Contractors and road or water authorities keep steep embankments, retention basins and solar parks mown. Much of this is still done on foot with brush cutters, on banks where people slip. They need a radio-controlled tracked flail mower, so that the operator stands on safe ground.

It meets tall wet grass, bramble and hidden stones, in dust, chaff and rain. It travels on a single-axle trailer with about 500 kg of payload, and passes under module tables whose lower edge is 0.9 m above ground. It burns petrol. Its electrics are 12 V, to suit the crews' chargers and jump leads.

The maker builds grounds-care machines. It has sheet, tube, machining, welding, coating and assembly shops, and regular suppliers of castings, forgings, mouldings, rubber, springs, gears, hydraulics, engines and electronics.

| Need | Target or limit |
|---|---|
| Volume | 300 a year |
| Cutting width | 1 m |
| Cutting height | 50 to 100 mm, set by radio |
| Power at the cutter in heavy growth | 9 kW |
| Slope | 40° up and down, 50° across |
| Speed | 3 km/h mowing up 40°; 4 km/h on the flat |
| Length and width | 2.1 m and 1.3 m at most |
| Height, anywhere in the powered lift | 850 mm at most |
| Mass | 500 kg at most |
| Mean ground pressure | 25 kPa at most |
| Running time at full load | 1.5 h |
| Radio range | 200 m |
| Cutter at rest after a stop or lost signal | within 5 s |
| Guarding and thrown objects | ISO 4254-12 |
| Factory cost | €14,000 a machine; €40,000 for all new tooling |

**Design reasoning**

**What the bank asks for**

1. *Pull.* At the 500 kg limit, a 40° climb takes 500 × 9.81 × sin 40° = 3,150 N. At 3 km/h that is 2.6 kW at the ground, or about 4.4 kW from the engine if a hydrostatic drive passes on 60 %.

2. *Stance.* On 50° across, the centre of gravity must stay below about 440 mm (half the outer track width over tan 50°). The engine therefore lies low between the tracks, its crankshaft 250 mm above ground. Behind the tracks it would also lengthen the machine. The centre of gravity itself must still be worked out from the model.

3. *Footprint.* Tracks 150 wide with 740 mm flat on the ground give 4,110 N / 0.222 m² = 18.5 kPa at 419 kg. Tracks 100 wide would give 28 kPa.

**Getting power to a head that moves**

4. *Belts, not oil.* Two belt stages at about 90 % overall need 10 kW for 9 kW at the rotor, so the engine gives 14.4 kW in all. A hydraulic rotor motor at 70 % would need 17.3 kW, a bigger engine and a cooler. I buy a 15.5 kW petrol V-twin.

5. *The head swings about the crankshaft.* The first belt then keeps its length at every height. With the pivot 100 mm ahead of the crankshaft, 35° of lift would close the pulley centres by 48 mm and leave almost 100 mm of slack belt.

6. *Speed.* Both stages run from 125 to 140 mm pulleys: 3,600 × (125/140)² = 2,870 rpm. On a 280 mm tip circle that is 42 m/s.

7. *Clutch and brake in one lever.* An actuator pushes an idler into the first belt through a spring. It lets go without power. A second spring then pulls the idler out and wedges a brake block into the cross shaft's pulley. I estimate 2.5 s to rest.

**Cutting a full metre**

8. *Rotor.* Twenty-eight pairs of Y-flails stand 34.5 mm apart, in two whole helices that balance each other. The cut is 27 × 34.5 + 2 × 34.6 = 1,001 mm. The tube is 90 × 5. Both rotor bearings align themselves and the left one floats 1.5 mm each way. Collars round the tube's ends keep grass off the stubs.

9. *Lift.* Two 2,500 N actuators, on an arm of 369 mm at the lowest cut, give at least 1,845 N m. I put the head's weight at 630 N m about the pivot. Two spring struts take 2 × 467 N × 0.239 m = 223 N m of it. The arms only rest on the lifting cradle, through rubber, so the head can float upward over a hump. A roller behind the rotor limits scalping.

**Holding and steering on the slope**

10. *Two hydrostatic transaxles,* one a side, drive and brake both tracks through a turn. A single gearbox with steering clutches would let one track run free on the bank. Each wheel needs 3,150 / 2 × 0.158 = 250 N m and has 474 N m. Each spring-applied parking brake holds 500 N m.

11. *Track tension.* Backing uphill, both runs pull on the idler: 2 × 1,575 = 3,150 N. The track spring is set to 3,300 N. A solid stop ends its recoil after 10 mm.

**Breathing in chaff**

12. Cooling air enters through a perforated cover with 6 mm holes and a closed duct to the engine's fan. The duct's lid keeps out air from the silencer.

**Wires, hoses and stopping**

13. Lift, servos, clutch and brake release draw 16 + 6 + 4 + 4 = 30 A through a 40 A fuse. Cables are clipped along the frame and the right arm, with slack where the head turns. The fuel hose hangs in a clip under the frame's cross tube. A stop or lost signal drops the main relay: ignition is earthed, springs centre the pumps, the track brakes fall in and the rotor is braked.

**How 300 a year are made**

The tooling limit rules out a cast chassis and moulded covers.

- Frame: mostly 30 mm square tube with 2 mm walls, sawn or mitred, drilled in jigs and welded to a 4 mm folded floor. The 5 mm S355 cheeks carry the road wheels and the head's pivot.
- Most plates, cases and covers: laser-cut and folded, with straight bends and no dies of their own.
- Wheel discs: 20 a machine in three shapes, spun over simple formers.
- Flails and their lugs: 16,800 of each a year, enough for blanking dies.
- Shafts, hubs and housings: turned. The rotor's journals are ground after welding, which would pull them out of line.
- Fuel tank: rotationally moulded in HDPE, about 12 litres.
- Bought: engine, transaxles, bevel gearbox, tracks, belts, pulleys, bearings, actuators, struts, battery and a 300 m radio.

**Order of assembly**

1. Weld and coat the frame; fit its nuts, aprons and clips.
2. Fit cradle and arms, with the clutch already on the right arm, and the left lift actuator.
3. Lower in the engine, then the bevel gearbox on its stand.
4. Fit idlers, road wheels, transaxles and drive wheels.
5. Add drive belts, duct, battery and tank; then the tracks and side plates.
6. Build the head aside and bolt it to the arms.
7. Fit cross shaft, rotor drive, belts, cases, the right lift actuator and the struts.
8. Fit control box, grille, deck and covers.

**Service**

- A socket extension carried on the deck reaches the track tension screws from the rear. Run out, they let the idler back 42 mm. That gives 84 mm of slack, and the track's lugs need 71.
- The crank pulleys slide inward 19 mm, so that a new belt passes the head's pivot.
- A pin props the head at the top of the powered lift.
- Blunt flail pairs are turned round.

**Check against the brief**

| Target | Verdict |
|---|---|
| 300 a year | The processes suit it; shop hours a machine to be worked out |
| 1 m cut | Met: 1,001 mm |
| 50 to 100 mm height | Met: 40 to 110 mm |
| 9 kW at the cutter | To be tested; the budget is 14.4 of 15.5 kW, to which track drag and the charging coil must be added |
| 40° and 50° slopes | Pull and brakes suffice while both tracks share the load; turning on the steepest climb, grip, tipping and engine oil supply to be tested. Across 50°, grip must reach tan 50° = 1.19: if the lugs don't bite, a winch line is needed. The engine has no slope rating; its maker must give one for 50°, or I need another engine |
| 3 km/h up 40° | To be tested |
| 4 km/h on the flat | Met: 5 km/h |
| 2.1 × 1.3 m | Met: about 1.85 × 1.15 m |
| 850 mm height | Met: about 700 mm at the highest cut, 750 mm at full powered lift |
| 500 kg | Met: 419 kg |
| 25 kPa | Met: 18.5 kPa |
| 1.5 h | To be tested; about 1.7 h at 7 l/h |
| 200 m radio | Receiver rated 300 m; range with the aerial behind the steel covers to be tested |
| 5 s stop | To be tested; estimate 2.5 s |
| 12 V | Met: battery, starter, servos and actuators are all 12 V |
| Rain and dust | Box, switches and receiver are IP66; servos and actuators still lack a rating and must get one |
| ISO 4254-12 | To be tested |
| Cost | Not costed: parts and tools must be priced against €14,000 and €40,000; served by laser-cut and folded parts, sawn tube, spun discs and catalogue drives |

**Trade-offs I accept**

- The tracks reach 27 mm past the cut on each side, for stance. Passes must overlap.
- The right belt case stands 90 mm outside the cut, so the machine trims closer to a wall on its left.
- The two highest prop positions need a hoist.
- The wheels have no speed sensors, so the operator corrects the line.
- Each rotor stage has one B-section belt. Its life at full load must be tested. This one stays open: handbooks rate a plain B belt on a 125 mm pulley at about 3 kW, and these carry up to 10 kW. The supplier must rate the aramid belts for that, or the pulleys get more grooves.

The crank pulley clears the right arm by only 4 mm, and the arm bends toward it when the head is pushed sideways. Contact at 3,600 rpm could throw sparks into dry chaff beside the petrol engine. A glide on the frame, which the head's prop quadrant meets after 1 mm, has to keep the arm off the pulley. A 6 mm square rib, welded along the 4 mm thick quadrant, makes its narrow part almost five times as stiff as the plain plate. The tower's 5 mm tail holds the quadrant up to 150 mm out from the hood and would bend as well, so a gusset on the hood props it. Before release a hard side push, at every height, must show that the arm stays off the pulley.

design.py (build123d, millimetres) builds the pieces and their assembly, and ends with product, the parts list, where each made piece names the folder of its shop programs. Part 1 of 6:

FILE: design.py
"""Radio-controlled tracked flail mower, 1 m cut.

x runs rearward from the idlers, y to the machine's right, z up. A pair of numbers is a
point (x, z) of the side elevation; a third number rounds that corner. Sizes in y count
from the middle of the machine and hold for both sides unless they say otherwise.
"""

import math
from functools import cache

from build123d import *


def step(point, distance, angle):
    """The point that lies so far from another, in that direction."""
    return point[0] + distance * math.cos(math.radians(angle)), point[1] + distance * math.sin(math.radians(angle))


def heading(a, b):
    return math.degrees(math.atan2(b[1] - a[1], b[0] - a[0]))


def swung(point, centre, angle):
    """Where the point gets to when it turns anticlockwise about centre."""
    return step(centre, math.dist(centre, point), heading(centre, point) + angle)


def ring(centre, radius, count, first=0):
    return [step(centre, radius, first + 360 * k / count) for k in range(count)]


ORIGIN = (0, 0)
SIDES = {"left": -1, "right": 1}
CLEAR = {3: 3.4, 4: 4.5, 5: 5.5, 6: 6.6, 8: 9, 10: 11, 12: 13.5}  # ISO 273 clearance holes
B6204, B6205, B2206 = (20, 47, 14), (25, 52, 15), (30, 62, 20)  # bore, outside, width
TIGHT = 0.02  # a bearing's press fit: N7 in a hub, k5 on a journal
EASY = 0.02  # the play of a ring that slides: g6 on a standing axle, G7 in a floating seat
RIVET, RIVET_NUTS = 5.3, {4: (6, 11), 6: (9, 14)}  # a rivet's hole; a blind rivet nut's hole and length
RIVET_NUT = RIVET_NUTS[6][0]
CLIPS = {6: (12, 0.7), 8: (16, 1), 10: (20, 1.2), 12: (23, 1.3)}  # DIN 6799: groove, outside, thickness

# ---- Tracks and running gear
TRACK_Y, TRACK_W = 452, 150
CARCASS, TREAD, CORD = 16, 28, 4.4  # rubber band, lug height, depth of the steel cords
TREAD_LUGS, DRIVE_LUGS = 57, 38
TREAD_ROWS = [(-58, 34, 0), (-20, 28, 0.5), (20, 28, 0), (58, 34, 0.5)]  # y, width, phase
LUG_W, LUG_H = 34, 24
WHEEL_R, IDLER_R, ROAD_R = 154, 92, 65
WHEEL = (940, CARCASS + TREAD + WHEEL_R)
IDLER = (0, 155)
ROADS = [(x, CARCASS + TREAD + ROAD_R) for x in (200, 445, 705)]
SPROCKET_T, SPROCKET_TEETH = 10, 14
DISC_T, DISH_R, BED = 3, 6, 0.3  # the wheels bed so far into the rubber
HUB_BOLTS, RIM_BOLTS, IDLER_BOLTS = ring(ORIGIN, 43, 4, 45), ring(ORIGIN, 98, 6, 30), ring(ORIGIN, 43, 6, 30)
HUB_FLANGE, HUB_L, STUB_COLLAR = 8, 50, 10
IDLER_WEB, IDLER_HALF = 14, 44  # the discs guide the lugs within 3 a side
ROAD_WEB, ROAD_HALF, ROAD_HUB_D = 16, 40, 56
IDLER_AXLE_D, SLACKEN = 32, 42  # with the tension screw run out the idler goes back so far: 84 of slack, and the lugs need 71 to pass over its rim
BEAM, BEAM_Y, BEAM_X = 50, 345, (IDLER_AXLE_D / 2 + SLACKEN, 740)  # precision tube with its inside bead scarfed
SLIDE, SLIDE_X, RECOIL = 40, (-32, 500), 10
SLIDE_PAD, SLIDE_PADS = (40, 24, 2.5), (90, 470)  # the slide runs on these alone, dressed to its beam and greased
TRACK_SPRING = dict(wire=8.5, outer=44, active_coils=9, free_length=150, fitted_length=125, grade="FDSiCr, 1700 MPa", shot_peened=True)  # 3300 N holds the idler when backing up 44 degrees; beyond 4600 N its stop does
SEAT, SEAT_T, PLUG_T = 44, 6, 12
SPIGOT_D = 39.8  # of the transaxle's hub; it centres the drive wheel and the wheel hub
SKIRT_Y, SKIRT_T = 517, 3  # the black side plate
SKIRT_OUTLINE = [(165, 195), (171, 95), (715, 95), (992, 158), (992, 239)]
SKIRT_SHELF = 612  # length of its top flange
FOLD_SLOTS, FOLD_SLOT = (30, 245, 465, 590), 12  # along the fold; they let rain off the flange
STAYS = [(181, 182), (362, 191), (546, 201), (737, 211), (619, 114)]
STUB_BOLTS = [step(WHEEL, 40, angle) for angle in (150, 240, 330)]
BADGE_OUTLINE = [(372, 181, 8), (375, 126, 8), (684, 127, 30), (819, 158, 10), (817, 203, 10)]
BADGE_RIVETS = [(386, 171), (388, 137), (525, 178), (525, 137), (670, 185), (670, 138), (803, 191), (804, 166)]

# ---- Frame
FRAME_Y, DECK_Z, TUBE = 370, 550, 30
RAIL_Z, RAIL_Y = DECK_Z - TUBE / 2, FRAME_Y - TUBE / 2
NOSE_Y, POST_X, REAR_X = 275, 560, 1060
CHEEK_T, FLANK_T, FLOOR_T = 5, 4, 4
FLOOR_Z, FLOOR_X = 117, (70, 715)
FLOOR_TUBE, FLOOR_TUBES = 40, (95, 520)
POST_FOOT, POST_HEAD = (FLOOR_TUBES[0], FLOOR_Z + FLOOR_TUBE), (TUBE / 2, DECK_Z - TUBE)
BRACE, BRACE_Z, DIAGONAL_Z = 25, (265, 455), (425, 500)
BRACE_Y = {"left": (NOSE_Y, RAIL_Y - 2), "right": (NOSE_Y - 2.5, RAIL_Y - 8)}  # the right one clears the engine belt
GATE_Y = (-107, -83)  # the gap in the front tube, through which the quadrant swings
PROP_Y = -150
PUCK, PUCK_SIZE, PUCK_STUD = (-14, 502), (30, 9), 14  # the glide beside the quadrant: diameter, height
LASHING = (986, 484)
FLANK_OUTLINE = [(448, 520, 6), (448, 550, 6), (575, 556), (1000, 562, 20), (REAR_X, 550, 6), (REAR_X, 470, 4), (800, 470, 30), (578, 436, 4), (578, 520, 4)]
FLANK_WINDOW = [(586, 486, 4), (608, 489, 4), (608, 516, 4), (586, 516, 4)]
APRON_OUTLINE = [(582, 300, 5), (860, 300, 5), (860, 410, 20), (822, 490, 5), (582, 456, 5)]
APRON_SCREWS = [(616, 451), (805, 480)]
TAIL_APRON_OUTLINE = [(930, 300, 5), (994, 300, 5), (994, 395, 5), (935, 395, 15), (925, 492, 5), (868, 492, 5), (872, 440, 20), (905, 375, 20)]
TAIL_APRON_SCREWS = [(882, 480), (912, 480)]
BUMPER_BOLTS, BUMPER_T, BUMPER_H = (848, 872), 8, 30
GRILLE_X, DECK_X, LID_T = (578, 928), (930, REAR_X), 2
GRILLE_SCREWS, DECK_SCREWS = (612, 760, 905), (950, 1010)
GRILLE_HALF, GRILLE_RIB = FRAME_Y - TUBE - 6, (3, 30)  # length and section of what stiffens it
OIL_TANK, OIL_Z, OIL_H = (850, 312), 470, 140  # x, y; its foot and its height
KEY_X, KEY_CLIPS, KEY_END, KEY_L = 1012, (-330, -140), -437, 430
SHIELD_Z = (235, 300, 400)  # lower edge and screws
SIDE_GUARD_OUTLINE = [(338, 256, 5), (370, 221, 5), (POST_X - TUBE / 2 - 1, 230, 5), (POST_X - TUBE / 2 - 1, 475, 5), (338, 475, 5)]  # its front edge
GUARD_TAB, SIDE_GUARD_CLIP = (36, 10), (440, 455)  # length, and the hole's distance from the free end
GUARD_TABS = [*[((POST_X - TUBE / 2 - GUARD_TAB[0] + GUARD_TAB[1], z), 0) for z in (255, 405)], ((385, 232), -90)]  # the hole, and the way to the weld
TOW_EYE, TOW_T, REAR_BAR, REAR_BAR_D, REAR_BAR_BORE = (1090, 275), 6, (1120, 322), 25, 19

# ---- Engine and traction drive
CRANK, CRANK_D, CRANK_END = (290, 250), 28.575, 331  # 1 1/8 inch shaft with a 1/4 inch key
HUB_OFFSET = 19  # the crank pulleys slide inward by this, and a belt then passes the head's pivot
CRANK_RIM = 23  # their outer flange is thin: it leaves 4 to the right arm, which bends toward it when the head is pushed sideways
ENGINE_BOLTS = [(CRANK[0] + dx, y) for dx in (-98, 98) for y in (55, 185)]  # x, y
FILTER, FILTER_X = (35, 605), 188  # y, z; its front
SILENCER, SILENCER_Y, TAILPIPE = (488, 468), -215, (488, 482)
TRACTION_Y, PUMP_BELT_Z = 285, 365
BEVEL, BEVEL_Y, STAND_Z = (616, 250), 120, 205
BEVEL_TAIL = 40  # the input shaft runs on past the output's axis, and carries its gear there
BEVEL_BOLTS = [(BEVEL[0] + dx, BEVEL_Y + dy) for dx in (-32, 32) for dy in (-32, 32)]
STAND_Y, STAND_X, STAND_T = (-22, 185), (569, 705), 6
STAND_BOLTS = [(x, y) for x in (598, 660) for y in (STAND_Y[0] - 27, STAND_Y[1] + 27)]
TENSIONER_ARM, TENSIONER_H = 80, 44
PUMP_TENSIONER, PUMP_WAY, PUMP_TAKE_UP = (687, 82), -110, [-10, 34]  # x, y; the arm's direction and travel, in which it takes up 45 of belt
TRACTION_TENSIONER, TRACTION_WAY, TRACTION_TAKE_UP = (520, 335), 197, [-20, 26]  # it takes up 26 of belt
TRACTION_IDLER, BRACKET_T = step(TRACTION_TENSIONER, TENSIONER_ARM, TRACTION_WAY), 8
PUMP, PUMP_IDLER = (775, 200), step(PUMP_TENSIONER, TENSIONER_ARM, PUMP_WAY)  # x, y
SERVO = (900, 215)  # x, y; it stands on the gear case
AXLE_BOLTS = ring(WHEEL, 62, 4, 45)
CASE_TOP = 295
BELT_W, BELT_H, PULLEY_W = 17, 11, 25  # B section, ISO 4183 grooves of 38 degrees
SMALL, LARGE, JOCKEY_R, JOCKEY_L = 125, 140, 45, 28  # datum diameters; the flat idlers
BATTERY, BATTERY_AT, BATTERY_Z = (77, 181, 167), (638, -185), FLOOR_Z + LID_T + 3  # on a pad of 4, squeezed by the strap
POLES = (24, 75, 10)  # from the middle of the battery's top
STRAP_BOLTS = [(BATTERY_AT[0] - 12, BATTERY_AT[1] + dy) for dy in (-110, 110)]
DUCT_X, DUCT_Y, DUCT_TOP = (150, 425), (-240, -102), DECK_Z - 1.5
EXHAUST_SHIELD_X, EXHAUST_SHIELD_Y, EXHAUST_SHIELD_T, EXHAUST_SCREWS = (435, 573), (-90, 42), 2, (-65, 15)
DUCT_BOLTS = [(x, DUCT_Y[0] - 16) for x in (200, 375)]
SPLASH_SCREWS = [(210, 345), (210, 300)]
TANK_X, TANK_Y, TANK_Z, TANK_WALL = (868, 1028), 280, (365, 525), 4  # 12 litres
FILLER, FUEL_OUTLET = (985, 30), (895, 0)  # x, y
PICK_UP, PICK_UP_D = (930, 250), 22  # x, y; on 300 of soft hose from the middle, it slides to whichever end of the tank is downhill
NECK_D, NECK_H, NECK_HOLE = 50, 52, 44
SHELF_T, CLAMP_BOLT = 3, (940, TANK_Y + 22)
WALL_X = TANK_X[1] + 1 + SHELF_T
BOX, BOX_Z = (82, 220, 140), 440  # control box: depth, width, height; its middle
BOX_STUDS = [(y, BOX_Z + dz) for y in (-122, 122) for dz in (-45, 45)]
BOX_SCREWS = [(y, BOX_Z + dz) for y in (-102, 102) for dz in (-62, 62)]
BOX_BUTTON_X, BOX_BUTTONS = WALL_X + 56, {"stop": -50, "key": 50}
LEADS = ["left lift", "left servo", "supply", "brakes", "engine", "right servo", "right lift", "clutch", "receiver"]
GLANDS = {lead: (WALL_X + (48, 70)[k % 2], 21 * (k - 4)) for k, lead in enumerate(LEADS)}  # x, y
PLUGS = {lead: (18 * (k - 4), -34) for k, lead in enumerate(LEADS)} | {name: (y, 17) for name, y in BOX_BUTTONS.items()}  # on the board
RADIO_Y = 220
RADIO_STUDS = [(RADIO_Y + dy, BOX_Z) for dy in (-52, 52)]
BOARD, BOARD_T, BOARD_R, BOARD_HOLES = (180, 110), 1.6, 3, [(x, y) for x in (-85, 0, 85) for y in (-50, 50)]

# ---- Intake covers
COVER_Y, COVER_W, COVER_T = 213.5, 155, 1.5
COVER_PROFILE = [(0, DECK_Z), (0, 574), (148, 673), (490, 673), (540, 596)]
HINGE, HINGE_HOLE = (POST_X, 566), 8.4
COVER_RIVETS = [(27, 576), (85, 615), (137, 650), (160, 656), (160, 608), (160, 560), (260, 560), (360, 560), (460, 560), (528, 560), (524, 592), (504, 624), (484, 656)]
MESH_D, MESH_PITCH = 6, 9
LATCH_PIVOT, LATCH_SCREWS = (-12, RAIL_Z), (-15, 15)
KEEPER_Z = 561
SILL, SILL_RIVETS = (130, 18), (-55, 55)

# ---- Lift
ARM_Y, ARM_T, RIB_T, CRADLE_Y, CRADLE_T = 352, 10, 6, 363, 6
PIVOT_D, SLEEVE_D, SLEEVE_END = 20, 30, CRADLE_Y + CRADLE_T - 3  # the sleeve stops short, for its weld
PIVOT_WASHER, PIVOT_PLAY = (50, 17, 3), 0.5
PIVOT_SCREWS, PIVOT_FLANGE, PIVOT_FLATS = ring(CRANK, 19, 2), (52, 5), 28  # the flats keep the pin's flange 16 under the track
ARM_BUSH, SLEEVE_BUSH = (34, SLEEVE_D, ARM_T), (23, PIVOT_D, SLEEVE_END - ARM_Y)  # outside, bore, length
CRADLE, CRADLE_D = (-70, 239), 30
BUFFER, BUFFER_GAP, BUFFER_PAD = (40, 20), 8, (44, 42, 8)  # the arms lie on the cradle on rubber, which may give by the gap
RAM_Y, RAM_TOP, RAM_FOOT, FORK_GAP, LUG_T = 262, (-25, 500), (-112, 220), 21, 5
RAM_GUARD_OUTLINE = [(-11, 514, 5), (62, 514, 5), (64, 475, 8), (-48, 372, 6), (-87, 372, 6), (-68, 466, 12)]
RAM_GUARD_Z = (500, 470)
STRUT_Y, STRUT_HEAD, STRUT_FRAME, EYE_W = 400, (-170, 392), (470, 535), 14
LIFT_RANGE, FLOAT_RANGE = [-4.4, 10], [0, 35]  # 40 to 110 of cut lie between -4.4 and 1.8; the struts close at 35 of lift and float together
PROP_R, PROP_WAY, PROP_STROKE = 378, 138, 10
PROP_LUG_Y = GATE_Y[1] + BRACKET_T / 2
PROP_PIN, PROP_LIFTS = step(CRANK, PROP_R, PROP_WAY), (2, LIFT_RANGE[1], 18, 34)  # it props the head at the actuators' top for service; hoisted by its eyes, at 34 for transport
TETHER_EYE = (5, 479)  # in the prop lug
ARM_BOLTS = [(-306, 433), (-264, 422), (-141, 301)]
ARM_FRONT = [*[(x, CRADLE[1] + CRADLE_D / 2 + BUFFER_GAP) for x in (-40, -100)], (-156, 285, 6), (-157, 314), (-189, 363), (-240, 397), (-302, 417), (-324, 418, 6), (-324, 452, 8)]
ARM_WINDOWS = [[(-112, 365, 5), (20, 320, 5), (20, 277, 5), (-102, 283, 5)], [(50, 311, 5), (225, 252, 5), (50, 272, 5)]]

# ---- Flail head
HEAD_Y, END_T, HOOD_T = 515, 5, 3
ROTOR, ROLLER, CROSS = (-360, 230), (-200, 115), (-145, 590)
HOOD_PROFILE = [(-526, 334), (-507, 361), (-366, 409), (-303, 411), (-242, 391), (-193, 357), (-164, 311), (-186, 255)]
END_UPPER = [(-529, 338, 5), (-509, 364, 8), (-366, 412), (-302, 414), (-240, 394), (-190, 360), (-160, 312, 6), (-182, 255), (-185, 170), (-166, 118, 15), (-180, 86, 15)]
END_LOWER = [(-430, 118, 20), (-545, 160, 15), (-562, 200, 15)]
RIB_OUTLINE = [*HOOD_PROFILE[2:7], (-175, 283), (-124, 284, 8), (-124, 318, 8), (-182, 392, 20), (-250, 442, 20), (-335, 452, 12), (-385, 425, 10)]
FLANGE_T, HOUSING_L, HOUSING_D, CAP_T = 8, 23, 104, 5
FLANGE_Y = HEAD_Y + END_T
FLANGE_BOLTS, CAP_SCREWS = ring(ROTOR, 66, 4, 45), ring(ROTOR, 41, 4, 45)
GUIDE_SCREWS = [(-428, 152), (-286, 146)]
ROTOR_D, ROTOR_WALL, ROTOR_HALF = 90, 5, 500
ROTOR_FLOAT = 1.5  # of the left bearing, each way
COLLAR_D, COLLAR_L = 100, 26  # the tube's ends run inside these, so that nothing winds onto the stubs
WEIGHT_Y, WEIGHT = 486, (56, 60, 10)  # balance weights: outside radius, degrees, thickness
STATIONS, STATION_PITCH, PIN_R = 28, 34.5, 68
HELIX, HELIX_TURNS = STATIONS // 2, 3  # two whole helices, half a turn apart, leave neither a force nor a couple
FLAIL_T, FLAIL_SHANK, FLAIL_TIP, FLAIL_W, FLAIL_BEND = 3, 28, 46, 44, 40  # 280 tip circle
FLAIL_GAP, SLEEVE_OD = 7, 16
ROLLER_D, ROLLER_WALL = 100, 3  # it runs below the flails
INNER_Y, OUTER_Y, SHAFT_D = 337.5, 566.5, 25  # belt planes, on the right only
BACK_Y, BACK_T, CASE_T, CASE_DEPTH, GUARD_DEPTH = FLANGE_Y + FLANGE_T, 4, 1.5, 58, 47
CROSS_SCREWS = ring(CROSS, 37, 4, 45)
INNER_CASE = [(-62, 388), (-135, 388), (-205, 478), (-232, 614), (-175, 675), (-100, 675), (12, 580)]
UPPER_CASE = [(-254, 569), (-190, 664), (-112, 686), (-55, 648), (-71, 485)]
LOWER_CASE = [(-72, 484), (-105, 392), (-290, 150), (-385, 138), (-450, 200), (-448, 295), (-280, 548), (-255, 568)]
CASE_TABS = {"inner": [(1, 0.75), (4, 0.8), (5, 0.8)], "upper": [(0, 0.15), (1, 0.85), (3, 0.85)], "lower": [(1, 0.25), (1, 0.85), (2, 0.6), (5, 0.27), (5, 0.88)]}  # edge, share of it
TAB, TAB_T = 20, 6
LEVER_T, LEVER_HALF, LEVER_GAP, SPACER_D, SPACER_L = 10, 14, 1.5, 18, 12
LEVER_HUB, LEVER_BUSH, LEVER_BOSS = (26, 18, 49), (18, 16, 15), 22  # outside, bore, length; the levers' radius round the hub
CLUTCH_PIVOT, CLUTCH_ANCHOR, CLUTCH_GAP, SWIVEL_D = (-45, 590), (-238, 445), 34, 20
SWIVEL_FLAT, SWIVEL_FLAT_W = 7, 32  # the seat of the clutch spring: from the axis, along it
CLUTCH_Y = ARM_Y + ARM_T + LEVER_GAP + LEVER_T + CLUTCH_GAP / 2
CLUTCH_JOCKEY, CLUTCH_PIN = step(CLUTCH_PIVOT, 240, -63), step(CLUTCH_PIVOT, 80, -52)
CLUTCH_SPAN, CLUTCH_WAY = math.dist(CLUTCH_ANCHOR, CLUTCH_PIN), heading(CLUTCH_ANCHOR, CLUTCH_PIN)
CLUTCH_RANGE, SHOE_WEAR = [-9, 19], 4  # a new belt is engaged at 0 and one 25 longer at -9; at 19 the belt is slack and the brake is on, with a worn shoe 4 further
CLUTCH_SPRING, CLUTCH_FOLLOW = dict(wire=4.5, outer=30, active_coils=10, free_length=102, fitted_length=68), 5  # the actuator pushes through it with 850 N, and it follows the belt
HOOK_D, HOOK_GROOVE, HOOK_WIRE, HOOK_Y = 10, 8, 3.2, CLUTCH_Y + 38
HOOK_REACH = (HOOK_GROOVE + HOOK_WIRE) / 2  # from the pin's axis to the middle of the hook's wire
BRAKE_SPRING = dict(wire=HOOK_WIRE, outer=26, active_coils=36, free_length=164, fitted_length=round(CLUTCH_SPAN + 2 * HOOK_REACH, 1))  # 195 N with the brake on, which stops the rotor in 2.5 s
SHOE_R, SHOE_ARC, SHOE_T, SHOE_WAY = (63.5, 96), 44, 20, -32  # the rotor's brake: a block that wedges into the groove of the cross shaft's pulley
SHOE_HOLES, SHOE_SPACER_D = [step(ORIGIN, 86, angle) for angle in (-12, 12)], 12
SHOE = swung(CROSS, CLUTCH_PIVOT, CLUTCH_RANGE[1])  # the middle of its curve
SHOE_SCREWS = [step(SHOE, math.hypot(*p), heading(ORIGIN, p) + SHOE_WAY + CLUTCH_RANGE[1]) for p in SHOE_HOLES]
BELT_KEEPERS, KEEPER_L = [step(CRANK, 92, 88), step(CRANK, 87, 201)], 30  # they lift the slack belt out of the crank pulley
RIM, RIM_R = (3, 22), 82  # section of the guards along the engine belt, and their radius round the crank pulley
UPPER_RIM = [step(step(CRANK, RIM_R, 51), 421, 141), step(CRANK, RIM_R / math.cos(math.radians(30)), 21) + (RIM_R,), step(step(CRANK, RIM_R, -9), 8, -99)]
LOWER_RIM = [(-70, 384), (-90, 340, 30), (-56, 295, 30), (150, 248, 30), (192, 218)]
TENSION_PIVOT, TENSION_WAY, TENSION_TAIL, TENSION_STOP = (-205, 355), 85, 40, (-215, 516)
TENSION_JOCKEY = step(TENSION_PIVOT, 120, TENSION_WAY)
TENSION_RANGE, TENSION_SLOT = [-14, 8], 46  # a new belt stands at -6; from there the lever gives 15 of belt, and takes up 26
TENSION_SPRING = dict(wire=4, outer=24, active_coils=14, free_length=114, fitted_length=86)  # 650 N, for 245 N in the slack side
SPRING_TAB = 25
SPRING_WINDOW = (44, 30, 4)  # the spring lies in it, clear of the belt: its width under the lever and at the foot, and its distance from the pivot
LINK_Y, TOWER_GAP = -75, 44
TRUNNION, LINK_EYE = (-295, 489), (-360, 458)
TOWER_FRONT = [HOOD_PROFILE[3], (-330, 410.15), (-327, 470, 10), (-356, 499, 4), (-354, 514), (-292, 537, 10), (-260, 506, 20)]
TOWER_SCREWS = ring(TRUNNION, 22, 2, 115)
LINK_SPRING = dict(wire=2.5, outer=28, active_coils=14, free_length=150, fitted_length=135)  # it takes a part of the guard's weight, so that the skids lie lightly on the ground
QUADRANT_BOLTS = [(-102, 461), (-144, 420)]
QUADRANT_RIB, TAIL_GUSSET = 6, (30, 105, 4)  # they keep the quadrant from bending at its glide: a square bar; the gusset's foot, height and thickness
QUADRANT_HEEL = step(CRANK, 372, PROP_WAY - 8)  # it stays beside the plunger's nose, its guide on the right, when the head is at its lowest

# ---- Skids and front guard
GUARD, GUARD_TILT, GUARD_L, GUARD_SWING = (-690, 366), 24, 250, 12
SKID_Y, SKID_T, SKID_TUBE = FLANGE_Y + 2, 4, (25, 35)
BAR = (50, 20)
SKID_BOLT, SLOT_BUSH_D = (-537, 191), 12
CURTAIN_RAIL, CURTAIN_TILT, CURTAIN_T, CURTAIN_L, FLAPS = (-672, 330), 10, 4, 196, 18
CURTAIN_HALF = 505
CURTAIN_SCREWS = [-480 + 960 * k / 9 for k in range(10)]
GUARD_ACCESS = 15  # the guard's screws pass through the skid's tubes, and bear on its plate

# ---- Cable clips
SHELF_CLIP, FLOOR_CLIPS, HOSE_CLIP = (900, 305), [(400, -285), (220, -285)], (POST_X, 250)  # x, y
REAR_RAIL_CLIP, TOP_RAIL_CLIPS, BAY_SCREW = 660, (470, 170), 320
ARM_CLIPS, ARM_CLIP_WAY = [(205, 412), (-85, 649)], 141


def on_guard(along, above, *radius):
    """A point of the guard's slope: back from its front edge, and above its top face."""
    return step(step(GUARD, along, GUARD_TILT), above, GUARD_TILT + 90) + radius


def on_post(z):
    """The middle of a front post at that height."""
    return POST_FOOT[0] + (POST_HEAD[0] - POST_FOOT[0]) * (z - POST_FOOT[1]) / (POST_HEAD[1] - POST_FOOT[1]), z


def on_rail(x, outside=0):
    """The y of the right top rail at that x: of its middle."""
    slope = (RAIL_Y - 10 - NOSE_Y) / (POST_X - 1.5 * TUBE)
    return NOSE_Y + slope * (x - TUBE) + outside * math.hypot(1, slope)


def on_tensioner(along, ahead, *radius):
    """A point of the tension lever: from its pivot toward its idler, and toward the belt."""
    return step(step(TENSION_PIVOT, along, TENSION_WAY), ahead, TENSION_WAY + 90) + radius


GUARD_BOLTS = [*[on_guard(along, -SKID_TUBE[0] / 2) for along in (70, 180)], on_guard(13, -64)]
EYE, EYE_D, GUARD_HOLE = on_guard(58, 24), 34, on_guard(228, -SKID_TUBE[0] / 2)
RUNNER = [on_guard(13, -SKID_TUBE[0]), on_guard(13, -133, 100), (-490, 97, 100), (-360, 62, 100), (-226, 110)]
RAM_GUARD_BOLTS = [on_post(z) for z in RAM_GUARD_Z]
SPRING_WAY, SPRING_SEAT = TENSION_WAY - 90, on_tensioner(-TENSION_TAIL, LEVER_HALF + TAB_T)
SPRING_FOOT = step(SPRING_SEAT, -TENSION_SPRING["fitted_length"], SPRING_WAY)
LINK_WAY = heading(LINK_EYE, TRUNNION)
X, Y, Z = Vector(1, 0, 0), Vector(0, 1, 0), Vector(0, 0, 1)


# ======================================================================== Sketching aids
def at(point, y):
    return Vector(point[0], y, point[1])


def way(angle):
    """A direction of the side elevation."""
    return at(step(ORIGIN, 1, angle), 0)


def elevation(datum=ORIGIN, y=0):
    """The plane of the side elevation, for a piece whose own origin is at that datum. It extrudes toward -y."""
    return Plane(origin=(-datum[0], y, -datum[1]), x_dir=X, z_dir=-Y)


def path(points, closed=True):
    """Lines through the points, with an arc at each corner that has a radius."""
    spots, corners = [Vector(p[0], p[1]) for p in points], []
    for k, (point, spot) in enumerate(zip(points, spots)):
        if len(point) < 3 or not point[2]:
            corners.append([spot])
            continue
        back, on = (spots[k - 1] - spot).normalized(), (spots[(k + 1) % len(spots)] - spot).normalized()
        half = math.radians(back.get_angle(on)) / 2
        tangent, crown = point[2] / math.tan(half), point[2] / math.sin(half) - point[2]
        corners.append([spot + back * tangent, spot + (back + on).normalized() * crown, spot + on * tangent])
    edges = []
    for k, corner in enumerate(corners):
        if len(corner) == 3:
            edges.append(Edge.make_three_point_arc(*corner))
        following = corners[(k + 1) % len(corners)][0]
        if (closed or k < len(corners) - 1) and (following - corner[-1]).length > 1e-6:
            edges.append(Edge.make_line(corner[-1], following))
    return Wire(edges)


def area(points):
    return sum(a[0] * b[1] - b[0] * a[1] for a, b in zip(points, [*points[1:], points[0]])) / 2


def outline(points, mode=Mode.ADD):
    add(Face(path(points if area(points) > 0 else points[::-1])), mode=mode)


def oblong(x0, y0, x1, y1, radius=0, mode=Mode.ADD):
    outline([(x0, y0, radius), (x1, y0, radius), (x1, y1, radius), (x0, y1, radius)], mode)


def discs(d, *centres, mode=Mode.ADD):
    with Locations(*[c[:2] for c in centres]):
        Circle(d / 2, mode=mode)


def holes(d, *centres):
    discs(d, *centres, mode=Mode.SUBTRACT)


def circles(d, centres):
    return [Wire.make_circle(d / 2, Plane(origin=c[:2])) for c in centres]


def mesh(columns, rows, corner):
    """The staggered holes of a perforated field."""
    return [(corner[0] + MESH_PITCH * (i + j % 2 / 2), corner[1] + j * MESH_PITCH * math.sqrt(3) / 2) for i in range(columns) for j in range(rows)]


def pierced(points, openings):
    """An outline with very many openings, as one face."""
    return Face(path(points if area(points) > 0 else points[::-1]), openings)


def arc_slot(centre, start, swing, width):
    """A slot that swings about centre from start, anticlockwise."""
    radius, first = math.dist(centre, start), heading(centre, start)
    arc = Edge.make_three_point_arc(*[step(centre, radius, first + swing * share) for share in (0, 0.5, 1)])
    SlotArc(arc, width, mode=Mode.SUBTRACT)


def beside(points, distance, closed=False):
    """The corners of a line that runs that far to the left of the given one."""
    moved = []
    for k, point in enumerate(points):
        before = heading(points[k - 1], point) if k or closed else heading(point, points[1])
        after = heading(point, points[(k + 1) % len(points)]) if k < len(points) - 1 or closed else before
        turn = (after - before + 180) % 360 - 180
        moved.append((step(point, distance / math.cos(math.radians(turn / 2)), before + turn / 2 + 90), turn))
    return moved


def strip(points, t, radius):
    """The section of a bent strip: t thick to the left of the points, with that inside radius."""
    near = [(*p, 0 if not turn else radius + t * (turn > 0)) for p, turn in beside(points, 0)]
    far = [(*p, 0 if not turn else radius + t * (turn < 0)) for p, turn in beside(points, t)]
    outline(near + far[::-1])


def wrap(wheels, offset=0):
    """Lines and arcs of a belt, anticlockwise round (centre, radius) wheels. A negative radius presses on its back."""
    sized = [(centre, radius + offset) for centre, radius in wheels]
    runs = []
    for (a, ra), (b, rb) in zip(sized, [*sized[1:], sized[0]]):
        normal = heading(a, b) - math.degrees(math.acos((ra - rb) / math.dist(a, b)))
        runs.append((step(a, ra, normal), step(b, rb, normal), normal))
    edges = []
    for (start, end, normal), (centre, radius), (following, _, onward) in zip(runs, [*sized[1:], sized[0]], [*runs[1:], runs[0]]):
        swing = (onward - normal) % 360 if radius > 0 else -((normal - onward) % 360)
        edges += [Edge.make_line(start, end), Edge.make_three_point_arc(end, step(centre, radius, normal + swing / 2), following)]
    return Wire(edges)


# ======================================================================== Features
def turned(points, chamfer_size=0.5):
    """Revolves (radius, z) points about z, with a chamfer on each square outside edge."""
    points, profile = points if area(points) > 0 else points[::-1], []
    for before, point, after in zip([points[-1], *points], points, [*points[1:], points[0]]):
        square = abs((heading(point, after) - heading(before, point)) % 360 - 90) < 1
        if square and len(point) == 2 and point[0] and chamfer_size and min(math.dist(before[:2], point), math.dist(point, after[:2])) > 2 * chamfer_size:
            profile += [step(point, chamfer_size, heading(point, before)), step(point, chamfer_size, heading(point, after))]
        else:
            profile.append(point)
    revolve(Plane.XZ * Face(path(profile)), Axis.Z)


def rod(d, start, end, mode=Mode.ADD):
    """A round boss, or a bore, from point to point."""
    start, end = Vector(start), Vector(end)
    add(Solid.make_cylinder(d / 2, (end - start).length, Plane(start, z_dir=end - start)), mode=mode)


def bore(d, start, end):
    rod(d, start, end, Mode.SUBTRACT)


def block(xs, ys, zs, radius=0, mode=Mode.ADD):
    """A box between those limits; radius rounds its upright edges."""
    (x0, x1), (y0, y1), (z0, z1) = sorted(xs), sorted(ys), sorted(zs)
    face = Face(path([(x0, y0, radius), (x1, y0, radius), (x1, y1, radius), (x0, y1, radius)]))
    extrude(Pos(0, 0, z0) * face, z1 - z0, dir=Z, mode=mode)


def tapped_end(d, depth, z, inward):
    """The corners of a blind tapped hole in the end of a turned piece, from the axis to its mouth."""
    pilot = {6: 5, 8: 6.8, 10: 8.5}[d] / 2
    floor = z + inward * (depth + 5)
    return [(0, floor + inward * 0.6 * pilot), (pilot, floor), (pilot, z + inward * depth), (d / 2, z + inward * depth), (d / 2, z)]


def flange_plane(face, a, b, t, angle, radius):
    """The plane of the flange that a bend along a-b leads to: x along the bend, y away from it. The sheet lies to the right of a-b."""
    edge = Plane(face.from_local_coords(a), x_dir=face.from_local_coords(b) - face.from_local_coords(a), z_dir=face.z_dir)
    centre = Pos(0, 0, t + radius if angle > 0 else -radius)
    return Plane(edge.location * centre * Rot(angle, 0, 0) * centre.inverse()), edge, centre


def bend(face, a, b, t, angle, radius=None):
    """Adds a bend to the sheet's edge a-b, and gives the plane on which its flange is sketched."""
    flange, edge, centre = flange_plane(face, a, b, t, angle, radius or t)
    length = math.dist(a, b)
    section = Face(Wire.make_polygon([edge.from_local_coords(p) for p in [(0, 0, 0), (length, 0, 0), (length, 0, t), (0, 0, t)]]))
    add(Solid.revolve(section, abs(angle), Axis((edge.location * centre).position, edge.x_dir * math.copysign(1, angle))))
    return flange


def aim(point, direction, across=None):
    """A place whose z points that way."""
    z = Vector(direction).normalized()
    x = Vector(across) if across is not None else X if abs(z.X) < 0.9 else Y
    return Plane(Vector(point), x_dir=x - z * x.dot(z), z_dir=z).location


class Member:
    """A length of rectangular tube from point to point. Its ends are cut square, or to the given planes.

    drilled and one_wall list holes as (diameter, point on the axis, direction)."""

    def __init__(self, start, end, size, wall=2, across=None, cuts=(None, None), drilled=(), one_wall=()):
        self.start, self.end, self.wall, self.cuts, self.drilled, self.one_wall = Vector(start), Vector(end), wall, cuts, drilled, one_wall
        self.size = size if isinstance(size, tuple) else (size, size)
        self.place = aim(start, self.end - self.start, across)

    def mirrored_place(self):
        """Where the same piece lies on the other side, turned over."""
        plane = Plane(self.place)
        start, x, z = [Vector(v.X, -v.Y, v.Z) for v in (plane.origin, plane.x_dir, plane.z_dir)]
        return aim(start, z, x)

    def build(self):
        local, (w, h), length = Plane(self.place).to_local_coords, self.size, (self.end - self.start).length
        with BuildPart() as tube:
            with BuildSketch(Plane.XY.offset(-w)):
                RectangleRounded(w, h, self.wall + 2)
                RectangleRounded(w - 2 * self.wall, h - 2 * self.wall, 2, mode=Mode.SUBTRACT)
            extrude(amount=length + 2 * w)
            for point, normal, keep in zip((self.start, self.end), self.cuts, (Keep.TOP, Keep.BOTTOM)):
                normal = Z if normal is None else local(point + normal) - local(point)
                split(bisect_by=Plane(local(point), z_dir=normal * math.copysign(1, normal.Z)), keep=keep)
            for d, point, direction in self.drilled:
                bore(d, local(Vector(point) - direction * w * 2), local(Vector(point) + direction * w * 2))
            for d, point, direction in self.one_wall:
                bore(d, local(Vector(point)), local(Vector(point) + direction * w))
        return tube.part


def make_sleeve(outside, inside, length, chamfer_size=0.3):
    with BuildPart() as sleeve:
        turned([(inside / 2, 0), (outside / 2, 0), (outside / 2, length), (inside / 2, length)], chamfer_size)
    return sleeve.part


def make_bush(sizes):
    """A plain bearing, with the oversize that holds it in its seat."""
    outside, inside, length = sizes
    return make_sleeve(outside + 0.04, inside, length)


def make_spring(sizes):
    return make_sleeve(sizes["outer"], sizes["outer"] - 2 * sizes["wire"], sizes["fitted_length"], 0)


def clip_end(d, groove, z):
    """The corners of a pin's end, with the groove of a DIN 6799 clip that starts at z."""
    width = CLIPS[groove][1] + 0.1
    return [(d / 2, z), (groove / 2, z), (groove / 2, z + width), (d / 2, z + width), (d / 2, z + width + 2.5), (0, z + width + 2.5)]


def make_stud(tail, collar, seat):
    """A pivot stud: welded into a plate by its tail, with a collar and a clip."""
    with BuildPart() as stud:
        turned([(0, -tail), (6, -tail), (6, 0), (10, 0), (10, collar), (5.95, collar), *clip_end(11.9, 10, collar + seat + 0.3)])
    return stud.part


def make_pin(d, groove, grip):
    with BuildPart() as pin:
        turned([(0, -3), (d / 2 + 2, -3), (d / 2 + 2, 0), (d / 2 - 0.05, 0), *clip_end(d - 0.1, groove, grip + 0.4)])
    return pin.part


# ======================================================================== Standard parts
HEXAGONS = {4: (7, 2.8, 5), 5: (8, 3.5, 6.2), 6: (10, 4, 7), 8: (13, 5.3, 9.2), 10: (16, 6.4, 11.4), 12: (18, 7.5, 14.4), 16: (24, 10, None)}  # across flats, head, lock nut
THIN_NUTS = {6: 3, 16: 8}
BUTTONS = {3: (5.6, 2.4, 2), 4: (7.6, 2.2, 2.5), 5: (9.5, 2.75, 3), 6: (10.5, 3.3, 4), 8: (14, 4.4, 5)}  # head, its height, key
WASHERS = {6: (6.4, 12, 1.6), 8: (8.4, 16, 1.6), 10: (10.5, 20, 2), 12: (13, 24, 2.5)}


def hexagon(flats, height, z=0, mode=Mode.ADD):
    extrude(Pos(0, 0, z) * Face(path(ring(ORIGIN, flats / math.sqrt(3), 6))), height, dir=Z, mode=mode)


@cache
def make_standard(name):
    """A screw, nut, washer, rivet or clip, by its standard's name."""
    kind, size = name.split()
    d, length = [*map(int, size.lstrip("M").split("x")), 0][:2]
    with BuildPart() as part:
        if kind in ("ISO4017", "ISO4762", "ISO7380", "ISO7045", "ISO4026"):
            turned([(0, -length), (d / 2 - 0.6, -length), (d / 2, 0.6 - length), (d / 2, 0), (0, 0)], 0)
        if kind == "ISO4017":
            hexagon(*HEXAGONS[d][:2])
        elif kind == "ISO4762":
            rod(HEXAGONS[d][0], (0, 0, 0), (0, 0, d))
            hexagon(0.8 * d, d / 2, d / 2, Mode.SUBTRACT)
        elif kind in ("ISO7380", "ISO7045"):
            head, height, key = BUTTONS[d]
            turned([(0, 0), (head / 2, 0), (head / 2, 0.5 * height, 0.45 * height), (0.7 * key, height), (0, height)], 0)
            hexagon(key, height, 0.4 * height, Mode.SUBTRACT)
        elif kind == "ISO4026":
            hexagon(d / 2, d / 2, -d / 2, Mode.SUBTRACT)
        elif kind in ("ISO10511", "ISO4035"):
            flats, _, height = HEXAGONS[d]
            height = THIN_NUTS[d] if kind == "ISO4035" else height
            hexagon(flats, height if kind == "ISO4035" else 0.74 * height)
            rod(0.9 * flats, (0, 0, 0), (0, 0, height))
            bore(d, (0, 0, 0), (0, 0, height))
        elif kind == "ISO7089":
            add(make_sleeve(WASHERS[d][1], WASHERS[d][0], WASHERS[d][2], 0))
        elif kind == "DIN6799":
            add(make_sleeve(CLIPS[d][0], d, CLIPS[d][1], 0))
            block((0, 2 * d), (-0.42 * d, 0.42 * d), (0, 2), mode=Mode.SUBTRACT)
        elif kind == "STUD":
            rod(d, (0, 0, 0), (0, 0, length))
        elif kind == "RIVET":
            head = [(d / 2, 0), (0.875 * d, 0), (0.45 * d, 0.6 * d, 0.7 * d), (0, 0.6 * d)]
            turned(head + [(p[0], -length - p[1], *p[2:]) for p in head[::-1]], 0)
        elif kind == "GLAND":
            turned([(4, -8), (d / 2, -8), (d / 2, 0), (7.6, 0), (7.6, 7), (10.6, 7), (10.6, 19), (7.6, 25), (4, 25)], 0)
            add(make_sleeve(21, 8, 3.5, 0))
    return part.part


@cache
def make_bearing(sizes):
    """The inner and the outer ring."""
    inside, outside, width = sizes
    return make_sleeve(inside + 8.6, inside, width, 0), make_sleeve(outside, inside + 8.6, width)


# ======================================================================== Frame
LEAN = way(heading(POST_FOOT, POST_HEAD) - 90)  # square to the front posts, rearward
BEAM_Z = IDLER[1]
TRACK_BEAM = Member((BEAM_X[0], BEAM_Y, BEAM_Z), (BEAM_X[1], BEAM_Y, BEAM_Z), BEAM)
FLOOR_BAR = Member((0, -310, FLOOR_Z + FLOOR_TUBE / 2), (0, 310, FLOOR_Z + FLOOR_TUBE / 2), FLOOR_TUBE)
FRONT_POST = Member(at(POST_FOOT, NOSE_Y), at(POST_HEAD, NOSE_Y), TUBE, cuts=(Z, Z), drilled=[(RIVET_NUT, at(p, NOSE_Y), Y) for p in RAM_GUARD_BOLTS])
LONG_FRONT_TUBE = Member((TUBE / 2, GATE_Y[1], RAIL_Z), (TUBE / 2, NOSE_Y + TUBE / 2, RAIL_Z), TUBE, drilled=[(RIVET_NUTS[4][0], (TUBE / 2, COVER_Y + y, RAIL_Z), X) for y in LATCH_SCREWS])
SHORT_FRONT_TUBE = Member((TUBE / 2, -NOSE_Y - TUBE / 2, RAIL_Z), (TUBE / 2, GATE_Y[0], RAIL_Z), TUBE, drilled=[(RIVET_NUTS[4][0], (TUBE / 2, y - COVER_Y, RAIL_Z), X) for y in LATCH_SCREWS])
RAIL_ENDS = [Vector(x, on_rail(x), RAIL_Z) for x in (TUBE, POST_X - TUBE / 2)]
RAIL_INWARD = (RAIL_ENDS[1] - RAIL_ENDS[0]).cross(Z).normalized()
TOP_RAIL = Member(*RAIL_ENDS, TUBE, across=Y, cuts=(X, X), one_wall=[(RIVET_NUT, (x, on_rail(x), RAIL_Z), RAIL_INWARD) for x in (*TOP_RAIL_CLIPS, BAY_SCREW)])
MAIN_POST = Member((POST_X, RAIL_Y, BEAM_Z + BEAM / 2), (POST_X, RAIL_Y, DECK_Z - TUBE), TUBE, drilled=[(RIVET_NUT, (POST_X, RAIL_Y, z), X) for z in SHIELD_Z[1:]])
CROSS_TUBE = Member((0, -FRAME_Y, RAIL_Z), (0, FRAME_Y, RAIL_Z), TUBE, one_wall=[(RIVET_NUT, (0, HOSE_CLIP[1], RAIL_Z), -Z), *[(RIVET_NUT, (0, y, RAIL_Z), Z) for y in EXHAUST_SCREWS]])
REAR_RAIL = Member((POST_X + TUBE / 2, RAIL_Y, RAIL_Z), (REAR_X - TUBE, RAIL_Y, RAIL_Z), TUBE,
                   drilled=[(RIVET_NUT, (x, RAIL_Y, RAIL_Z), Z) for x in GRILLE_SCREWS + DECK_SCREWS[:1]] + [(16, (x, RAIL_Y, RAIL_Z), Y) for x in BUMPER_BOLTS],
                   one_wall=[(RIVET_NUT, (REAR_RAIL_CLIP, RAIL_Y, RAIL_Z), -Y)])
REAR_POST = Member((REAR_X - TUBE, RAIL_Y, 205), (REAR_X - TUBE, RAIL_Y, DECK_Z - TUBE), (2 * TUBE, TUBE))
BRACES = {side: Member(at(on_post(BRACE_Z[0]), s * BRACE_Y[side][0]) + LEAN * TUBE / 2, (POST_X - TUBE / 2, s * BRACE_Y[side][1], BRACE_Z[1]), BRACE, across=Y, cuts=(LEAN, X)) for side, s in SIDES.items()}
DIAGONAL = Member(at(on_post(DIAGONAL_Z[0]), TUBE / 2 - NOSE_Y), at(on_post(DIAGONAL_Z[1]), NOSE_Y - TUBE / 2), BRACE, across=LEAN, cuts=(Y, Y))
DIAGONAL_TOP = Plane(DIAGONAL.start - Plane(DIAGONAL.place).y_dir * BRACE / 2, z_dir=Plane(DIAGONAL.place).y_dir)
PROP = Member(DIAGONAL_TOP.intersect(Axis(at(POST_HEAD, PROP_Y), at(POST_FOOT, 0) - at(POST_HEAD, 0))), at(POST_HEAD, PROP_Y), BRACE, across=LEAN, cuts=(DIAGONAL_TOP.z_dir, Z))
DECK_BOLTS = [(DECK_SCREWS[0], s * RAIL_Y) for s in (-1, 1)] + [(REAR_X - TUBE / 2, y) for y in (-250, 250)]
REAR_TUBE = Member((REAR_X - TUBE / 2, -FRAME_Y, RAIL_Z), (REAR_X - TUBE / 2, FRAME_Y, RAIL_Z), TUBE, drilled=[(RIVET_NUT, (*p, RAIL_Z), Z) for p in DECK_BOLTS[2:]])

make_track_beam, make_floor_bar, make_front_post = TRACK_BEAM.build, FLOOR_BAR.build, FRONT_POST.build
make_long_front_tube, make_short_front_tube, make_top_rail = LONG_FRONT_TUBE.build, SHORT_FRONT_TUBE.build, TOP_RAIL.build
make_main_post, make_cross_tube, make_rear_rail, make_rear_post = MAIN_POST.build, CROSS_TUBE.build, REAR_RAIL.build, REAR_POST.build
make_left_brace, make_right_brace = BRACES["left"].build, BRACES["right"].build
make_diagonal, make_front_prop, make_rear_tube = DIAGONAL.build, PROP.build, REAR_TUBE.build


def make_track_cheek():
    """Carries the road wheels, the head's pivot and, in a slot that opens downward, the transaxle."""
    x, z = WHEEL
    with BuildPart() as cheek:
        with BuildSketch(elevation(CRANK)):
            outline([(150, 88, 12), (780, 88, 30), (x - 62, z - 62, 10), (x - 31, z - 62, 4), (x - 31, z + 31, 31), (x + 31, z + 31, 31), (x + 31, z - 62, 4), (x + 66, z - 62, 15), (REAR_X, z, 15), (REAR_X, 265, 6),
                     (x - 60, 265, 20), (775, 240), (365, 218, 10), (CRANK[0] + 28, CRANK[1] + 20, 16), (CRANK[0] - 28, CRANK[1] + 20, 16), (215, 209, 10), (150, 206, 8)])
            holes(CLEAR[10], *ROADS, *AXLE_BOLTS)
            holes(12.3, *STAYS)
            holes(PIVOT_D, CRANK)
            holes(5, *PIVOT_SCREWS)
        extrude(amount=CHEEK_T / 2, both=True)
    return cheek.part


def make_stay():
    length = SKIRT_Y - FRAME_Y - CHEEK_T
    with BuildPart() as stay:
        turned([(0, -CHEEK_T), (6, -CHEEK_T), (6, 0), (8, 0), (8, length), *tapped_end(8, 17, length, -1)[::-1]])
    return stay.part


def make_floor():
    half, bottom = BEAM_Y - BEAM / 2, FLOOR_Z - FLOOR_T
    with BuildPart() as floor:
        with BuildSketch(Plane.YZ.offset(FLOOR_X[0])):
            strip([(-half, 172), (-half, bottom), (half, bottom), (half, 172)], FLOOR_T, 5)
        extrude(amount=FLOOR_X[1] - FLOOR_X[0])
        with BuildSketch(Plane.XY.offset(bottom)):
            discs(CLEAR[10], *ENGINE_BOLTS)
            discs(CLEAR[8], *STAND_BOLTS)
            discs(CLEAR[6], *STRAP_BOLTS, *DUCT_BOLTS, *FLOOR_CLIPS)
            discs(50, (CRANK[0], 120), (465, -200), (465, 200))  # oil drain and rain holes
        extrude(amount=FLOOR_T, mode=Mode.SUBTRACT)
    return floor.part

def make_flank():
    with BuildPart() as flank:
        with BuildSketch(elevation(STRUT_FRAME)):
            outline(FLANK_OUTLINE)
            outline(FLANK_WINDOW, Mode.SUBTRACT)
            holes(12.3, STRUT_FRAME)
            holes(CLEAR[6], *APRON_SCREWS, *TAIL_APRON_SCREWS, LASHING, *[(x, RAIL_Z) for x in BUMPER_BOLTS])
        extrude(amount=FLANK_T / 2, both=True)
    return flank.part


def make_flank_gusset():
    # Ties the flank's tongue, on which the strut pulls, to the top rail
    front, rear = FLANK_OUTLINE[0][0] + 4, POST_X - TUBE / 2
    with BuildPart() as gusset:
        with BuildSketch():
            outline([(front, on_rail(front, TUBE / 2)), (rear, on_rail(rear, TUBE / 2)), (rear, FRAME_Y), (front, FRAME_Y)])
        extrude(amount=FLANK_T / 2, both=True)
    return gusset.part


def make_oil_bracket():
    # Hangs under the rear rail, with its origin at the oil tank's foot
    wall = RAIL_Y - 10 - OIL_TANK[1]
    with BuildPart() as bracket:
        with BuildSketch(Plane.YZ):
            strip([(wall, DECK_Z - TUBE - OIL_Z), (wall, 0), (-20, 0)], SHELF_T, SHELF_T)
        extrude(amount=20, both=True)
        bore(16.5, (0, 0, 0), (0, 0, -SHELF_T))
    return bracket.part


def make_beam_plug():
    with BuildPart() as plug:
        with BuildSketch():
            oblong(-BEAM / 2, -BEAM / 2, BEAM / 2, BEAM / 2, 4)
            holes(16, ORIGIN)
        extrude(amount=PLUG_T)
    return plug.part


def make_tank_shelf():
    # Joins the rear posts; the tank lies in it and the control box hangs on its back
    bottom, half = TANK_Z[0] - SHELF_T, FRAME_Y - TUBE
    with BuildPart() as shelf:
        with BuildSketch(elevation((WALL_X, bottom))):
            strip([(TANK_X[0] - 1 - SHELF_T, bottom + 30), (TANK_X[0] - 1 - SHELF_T, bottom), (WALL_X, bottom), (WALL_X, DECK_Z - TUBE - 2)], SHELF_T, SHELF_T)
        extrude(amount=half, both=True)
        for y, z in BOX_STUDS + RADIO_STUDS:
            bore(6, (0, y, z - bottom), (-SHELF_T, y, z - bottom))
        for s in SIDES.values():
            for d, (x, y) in ((CLEAR[8], CLAMP_BOLT), (CLEAR[6], SHELF_CLIP)):
                bore(d, (x - WALL_X, s * y, 0), (x - WALL_X, s * y, SHELF_T))
    return shelf.part


def make_ram_lug():
    with BuildPart() as lug:
        with BuildSketch(elevation(RAM_TOP)):
            outline([(0, DECK_Z - 4), (0, DECK_Z - TUBE + 2), (-14, 486, 10), (-42, 486, 10), (-38, 512, 10), (-12, DECK_Z - 4, 4)])
            holes(10.2, RAM_TOP)
        extrude(amount=LUG_T / 2, both=True)
    return lug.part


def make_hinge_lug():
    x, z = HINGE
    with BuildPart() as lug:
        with BuildSketch(elevation(HINGE)):
            outline([(x - 11, DECK_Z), (x + 11, DECK_Z), (x + 11, z + 11, 11), (x - 11, z + 11, 11)])
            holes(HINGE_HOLE, HINGE)
        extrude(amount=LUG_T / 2, both=True)
    return lug.part


def make_prop_lug():
    """Carries the prop pin beside the gate. Its foot ties the long front tube's free end to the diagonal"""
    x, z = PROP_PIN
    middle, up = Plane(at(PROP_PIN, PROP_LUG_Y), z_dir=Y).intersect(Axis(DIAGONAL.start, DIAGONAL.end - DIAGONAL.start)), heading(POST_FOOT, POST_HEAD)
    seat = step(on_post(middle.Z), BRACE / 2, up + 90)
    upper, lower = step(seat, BRACE / 2, up), step(seat, -BRACE / 2, up)
    with BuildPart() as lug:
        with BuildSketch(elevation(PROP_PIN)):
            outline([(x - 17, DECK_Z - TUBE), (x - 17, lower[1], 15), lower, upper + (10,), (x + 17, z - 17, 15), (x + 17, DECK_Z - TUBE)])
            holes(16, PROP_PIN)
            holes(8, TETHER_EYE)
        extrude(amount=BRACKET_T / 2, both=True)
    return lug.part


def make_gate_lug():
    """Faces the prop lug across the gate, and carries the quadrant's glide."""
    x, z = PUCK
    with BuildPart() as lug:
        with BuildSketch(elevation(PUCK)):
            outline([(TUBE - 4, DECK_Z - TUBE), (4, DECK_Z - TUBE), (x - 11, z + 11, 10), (x - 11, z - 11, 10), (TUBE - 4, z - 11, 6)])
            holes(CLEAR[8], PUCK)
        extrude(amount=LUG_T / 2, both=True)
    return lug.part


def make_tensioner_bracket():
    x, z = TRACTION_TENSIONER
    with BuildPart() as bracket:
        with BuildSketch(elevation(TRACTION_TENSIONER)):
            outline([(x - 16, FLOOR_Z + FLOOR_TUBE), (x + 16, FLOOR_Z + FLOOR_TUBE), (x + 23, z + 23, 20), (x - 23, z + 23, 20)])
            holes(10, TRACTION_TENSIONER)
        extrude(amount=BRACKET_T / 2, both=True)
    return bracket.part


def make_tow_eye():
    """Takes a winch hook or a lashing, and an end of the bar that fends for the control box."""
    x, z = REAR_BAR
    with BuildPart() as plate:
        with BuildSketch(elevation(TOW_EYE)):
            outline([(REAR_X, TOW_EYE[1] - 32), (x - 10, TOW_EYE[1] - 32, 20), (x + 20, z - 25, 20), (x + 20, z + 20, 18), (REAR_X, z + 30)])
            holes(30, TOW_EYE)
            holes(REAR_BAR_D + 0.4, REAR_BAR)
        extrude(amount=TOW_T / 2, both=True)
    return plate.part


def make_rear_bar():
    return make_sleeve(REAR_BAR_D, REAR_BAR_BORE, 2 * RAIL_Y + TOW_T, 0)


def make_rear_strut_stud():
    return make_stud(FLANK_T, STRUT_Y - EYE_W / 2 - FRAME_Y - FLANK_T, EYE_W)


# ======================================================================== Panels on the frame
def make_apron(points=APRON_OUTLINE, screws=APRON_SCREWS):
    with BuildPart() as apron:
        with BuildSketch(elevation(screws[0])):
            outline(points)
            holes(CLEAR[6], *screws)
        extrude(amount=LID_T / 2, both=True)
    return apron.part


def make_tail_apron():
    return make_apron(TAIL_APRON_OUTLINE, TAIL_APRON_SCREWS)


def make_grille():
    """Lifts off over the oil tanks. Its front and rear edges are turned down between the rails."""
    (x0, x1), half, t = GRILLE_X, FRAME_Y - 2, LID_T
    slots = [Wire.make_rect(58, 11).moved(Pos((x0 + x1) / 2, 0) * place) for place in GridLocations(66, 18, 4, 29).locations]
    fixings = circles(CLEAR[6], [(x, s * RAIL_Y) for x in GRILLE_SCREWS for s in (-1, 1)]) + circles(48, [(OIL_TANK[0], s * OIL_TANK[1]) for s in (-1, 1)])
    edge = [(0, half, 4), (0, GRILLE_HALF + 4), (2 * t + 2, GRILLE_HALF + 4), (2 * t + 2, GRILLE_HALF), (2 * t, GRILLE_HALF)]
    edge += [(x, -y, *r) for x, y, *r in edge[::-1]]
    with BuildPart() as grille:
        extrude(pierced([(x0 + x, y, *r) for x, y, *r in edge] + [(x1 - x, -y, *r) for x, y, *r in edge], slots + fixings), t)
        for x, s, depth in ((x0 + 2 * t, 1, 26), (x1 - 2 * t, -1, 18)):
            with BuildSketch(bend(Plane.XY, (x, -s * GRILLE_HALF), (x, s * GRILLE_HALF), t, -90)):
                outline([(0, 0), (2 * GRILLE_HALF, 0), (2 * GRILLE_HALF, depth, 4), (0, depth, 4)])
            extrude(amount=t)
    return grille.part


def make_grille_rib():
    t, depth = GRILLE_RIB
    with BuildPart() as rib:
        with BuildSketch(Plane.YZ):
            outline([(-GRILLE_HALF, 0), (-GRILLE_HALF, -8), (80 - GRILLE_HALF, -depth, 20), (GRILLE_HALF - 80, -depth, 20), (GRILLE_HALF, -8), (GRILLE_HALF, 0)])
        extrude(amount=t / 2, both=True)
    return rib.part


def make_rear_deck():
    """Its raised front lip keeps spilt fuel off the grille."""
    front, half, lip = DECK_X[0] + 2 * LID_T, FRAME_Y - 2, 215
    with BuildPart() as deck:
        with BuildSketch():
            outline([(DECK_X[0], -half, 3), (DECK_X[1], -half, 4), (DECK_X[1], half, 4), (DECK_X[0], half, 3), (DECK_X[0], lip + 4), (front + 2, lip + 4), (front + 2, lip), (front, lip), (front, -lip), (front + 2, -lip), (front + 2, -lip - 4), (DECK_X[0], -lip - 4)])
            holes(CLEAR[6], *DECK_BOLTS)
            holes(56, FILLER)
            holes(CLEAR[5], *[(KEY_X, y) for y in KEY_CLIPS])
        extrude(amount=LID_T)
        with BuildSketch(bend(Plane.XY, (front, -lip), (front, lip), LID_T, 90)):
            outline([(0, 0), (2 * lip, 0), (2 * lip, 10, 3), (2 * lip - 100, 38, 20), (100, 38, 20), (0, 10, 3)])
        extrude(amount=LID_T)
    return deck.part


BUMPER_Y = -FRAME_Y - FLANK_T - BUMPER_T / 2
BUMPER_LINE = path([(BUMPER_BOLTS[0] - 14, BUMPER_Y), (BUMPER_BOLTS[1] + 26, BUMPER_Y, 20), (998, -434, 20), (1012, -476)], closed=False)


def make_bumper():
    """The bright bar that fends off the left rear corner."""
    with BuildPart() as bumper:
        with BuildSketch(Plane(BUMPER_LINE @ 0, x_dir=Y, z_dir=X)):
            Rectangle(BUMPER_T, BUMPER_H)
        sweep(path=BUMPER_LINE)
        for x in BUMPER_BOLTS:
            bore(CLEAR[6], (x, BUMPER_Y - BUMPER_T, 0), (x, BUMPER_Y + BUMPER_T, 0))
    return bumper.part
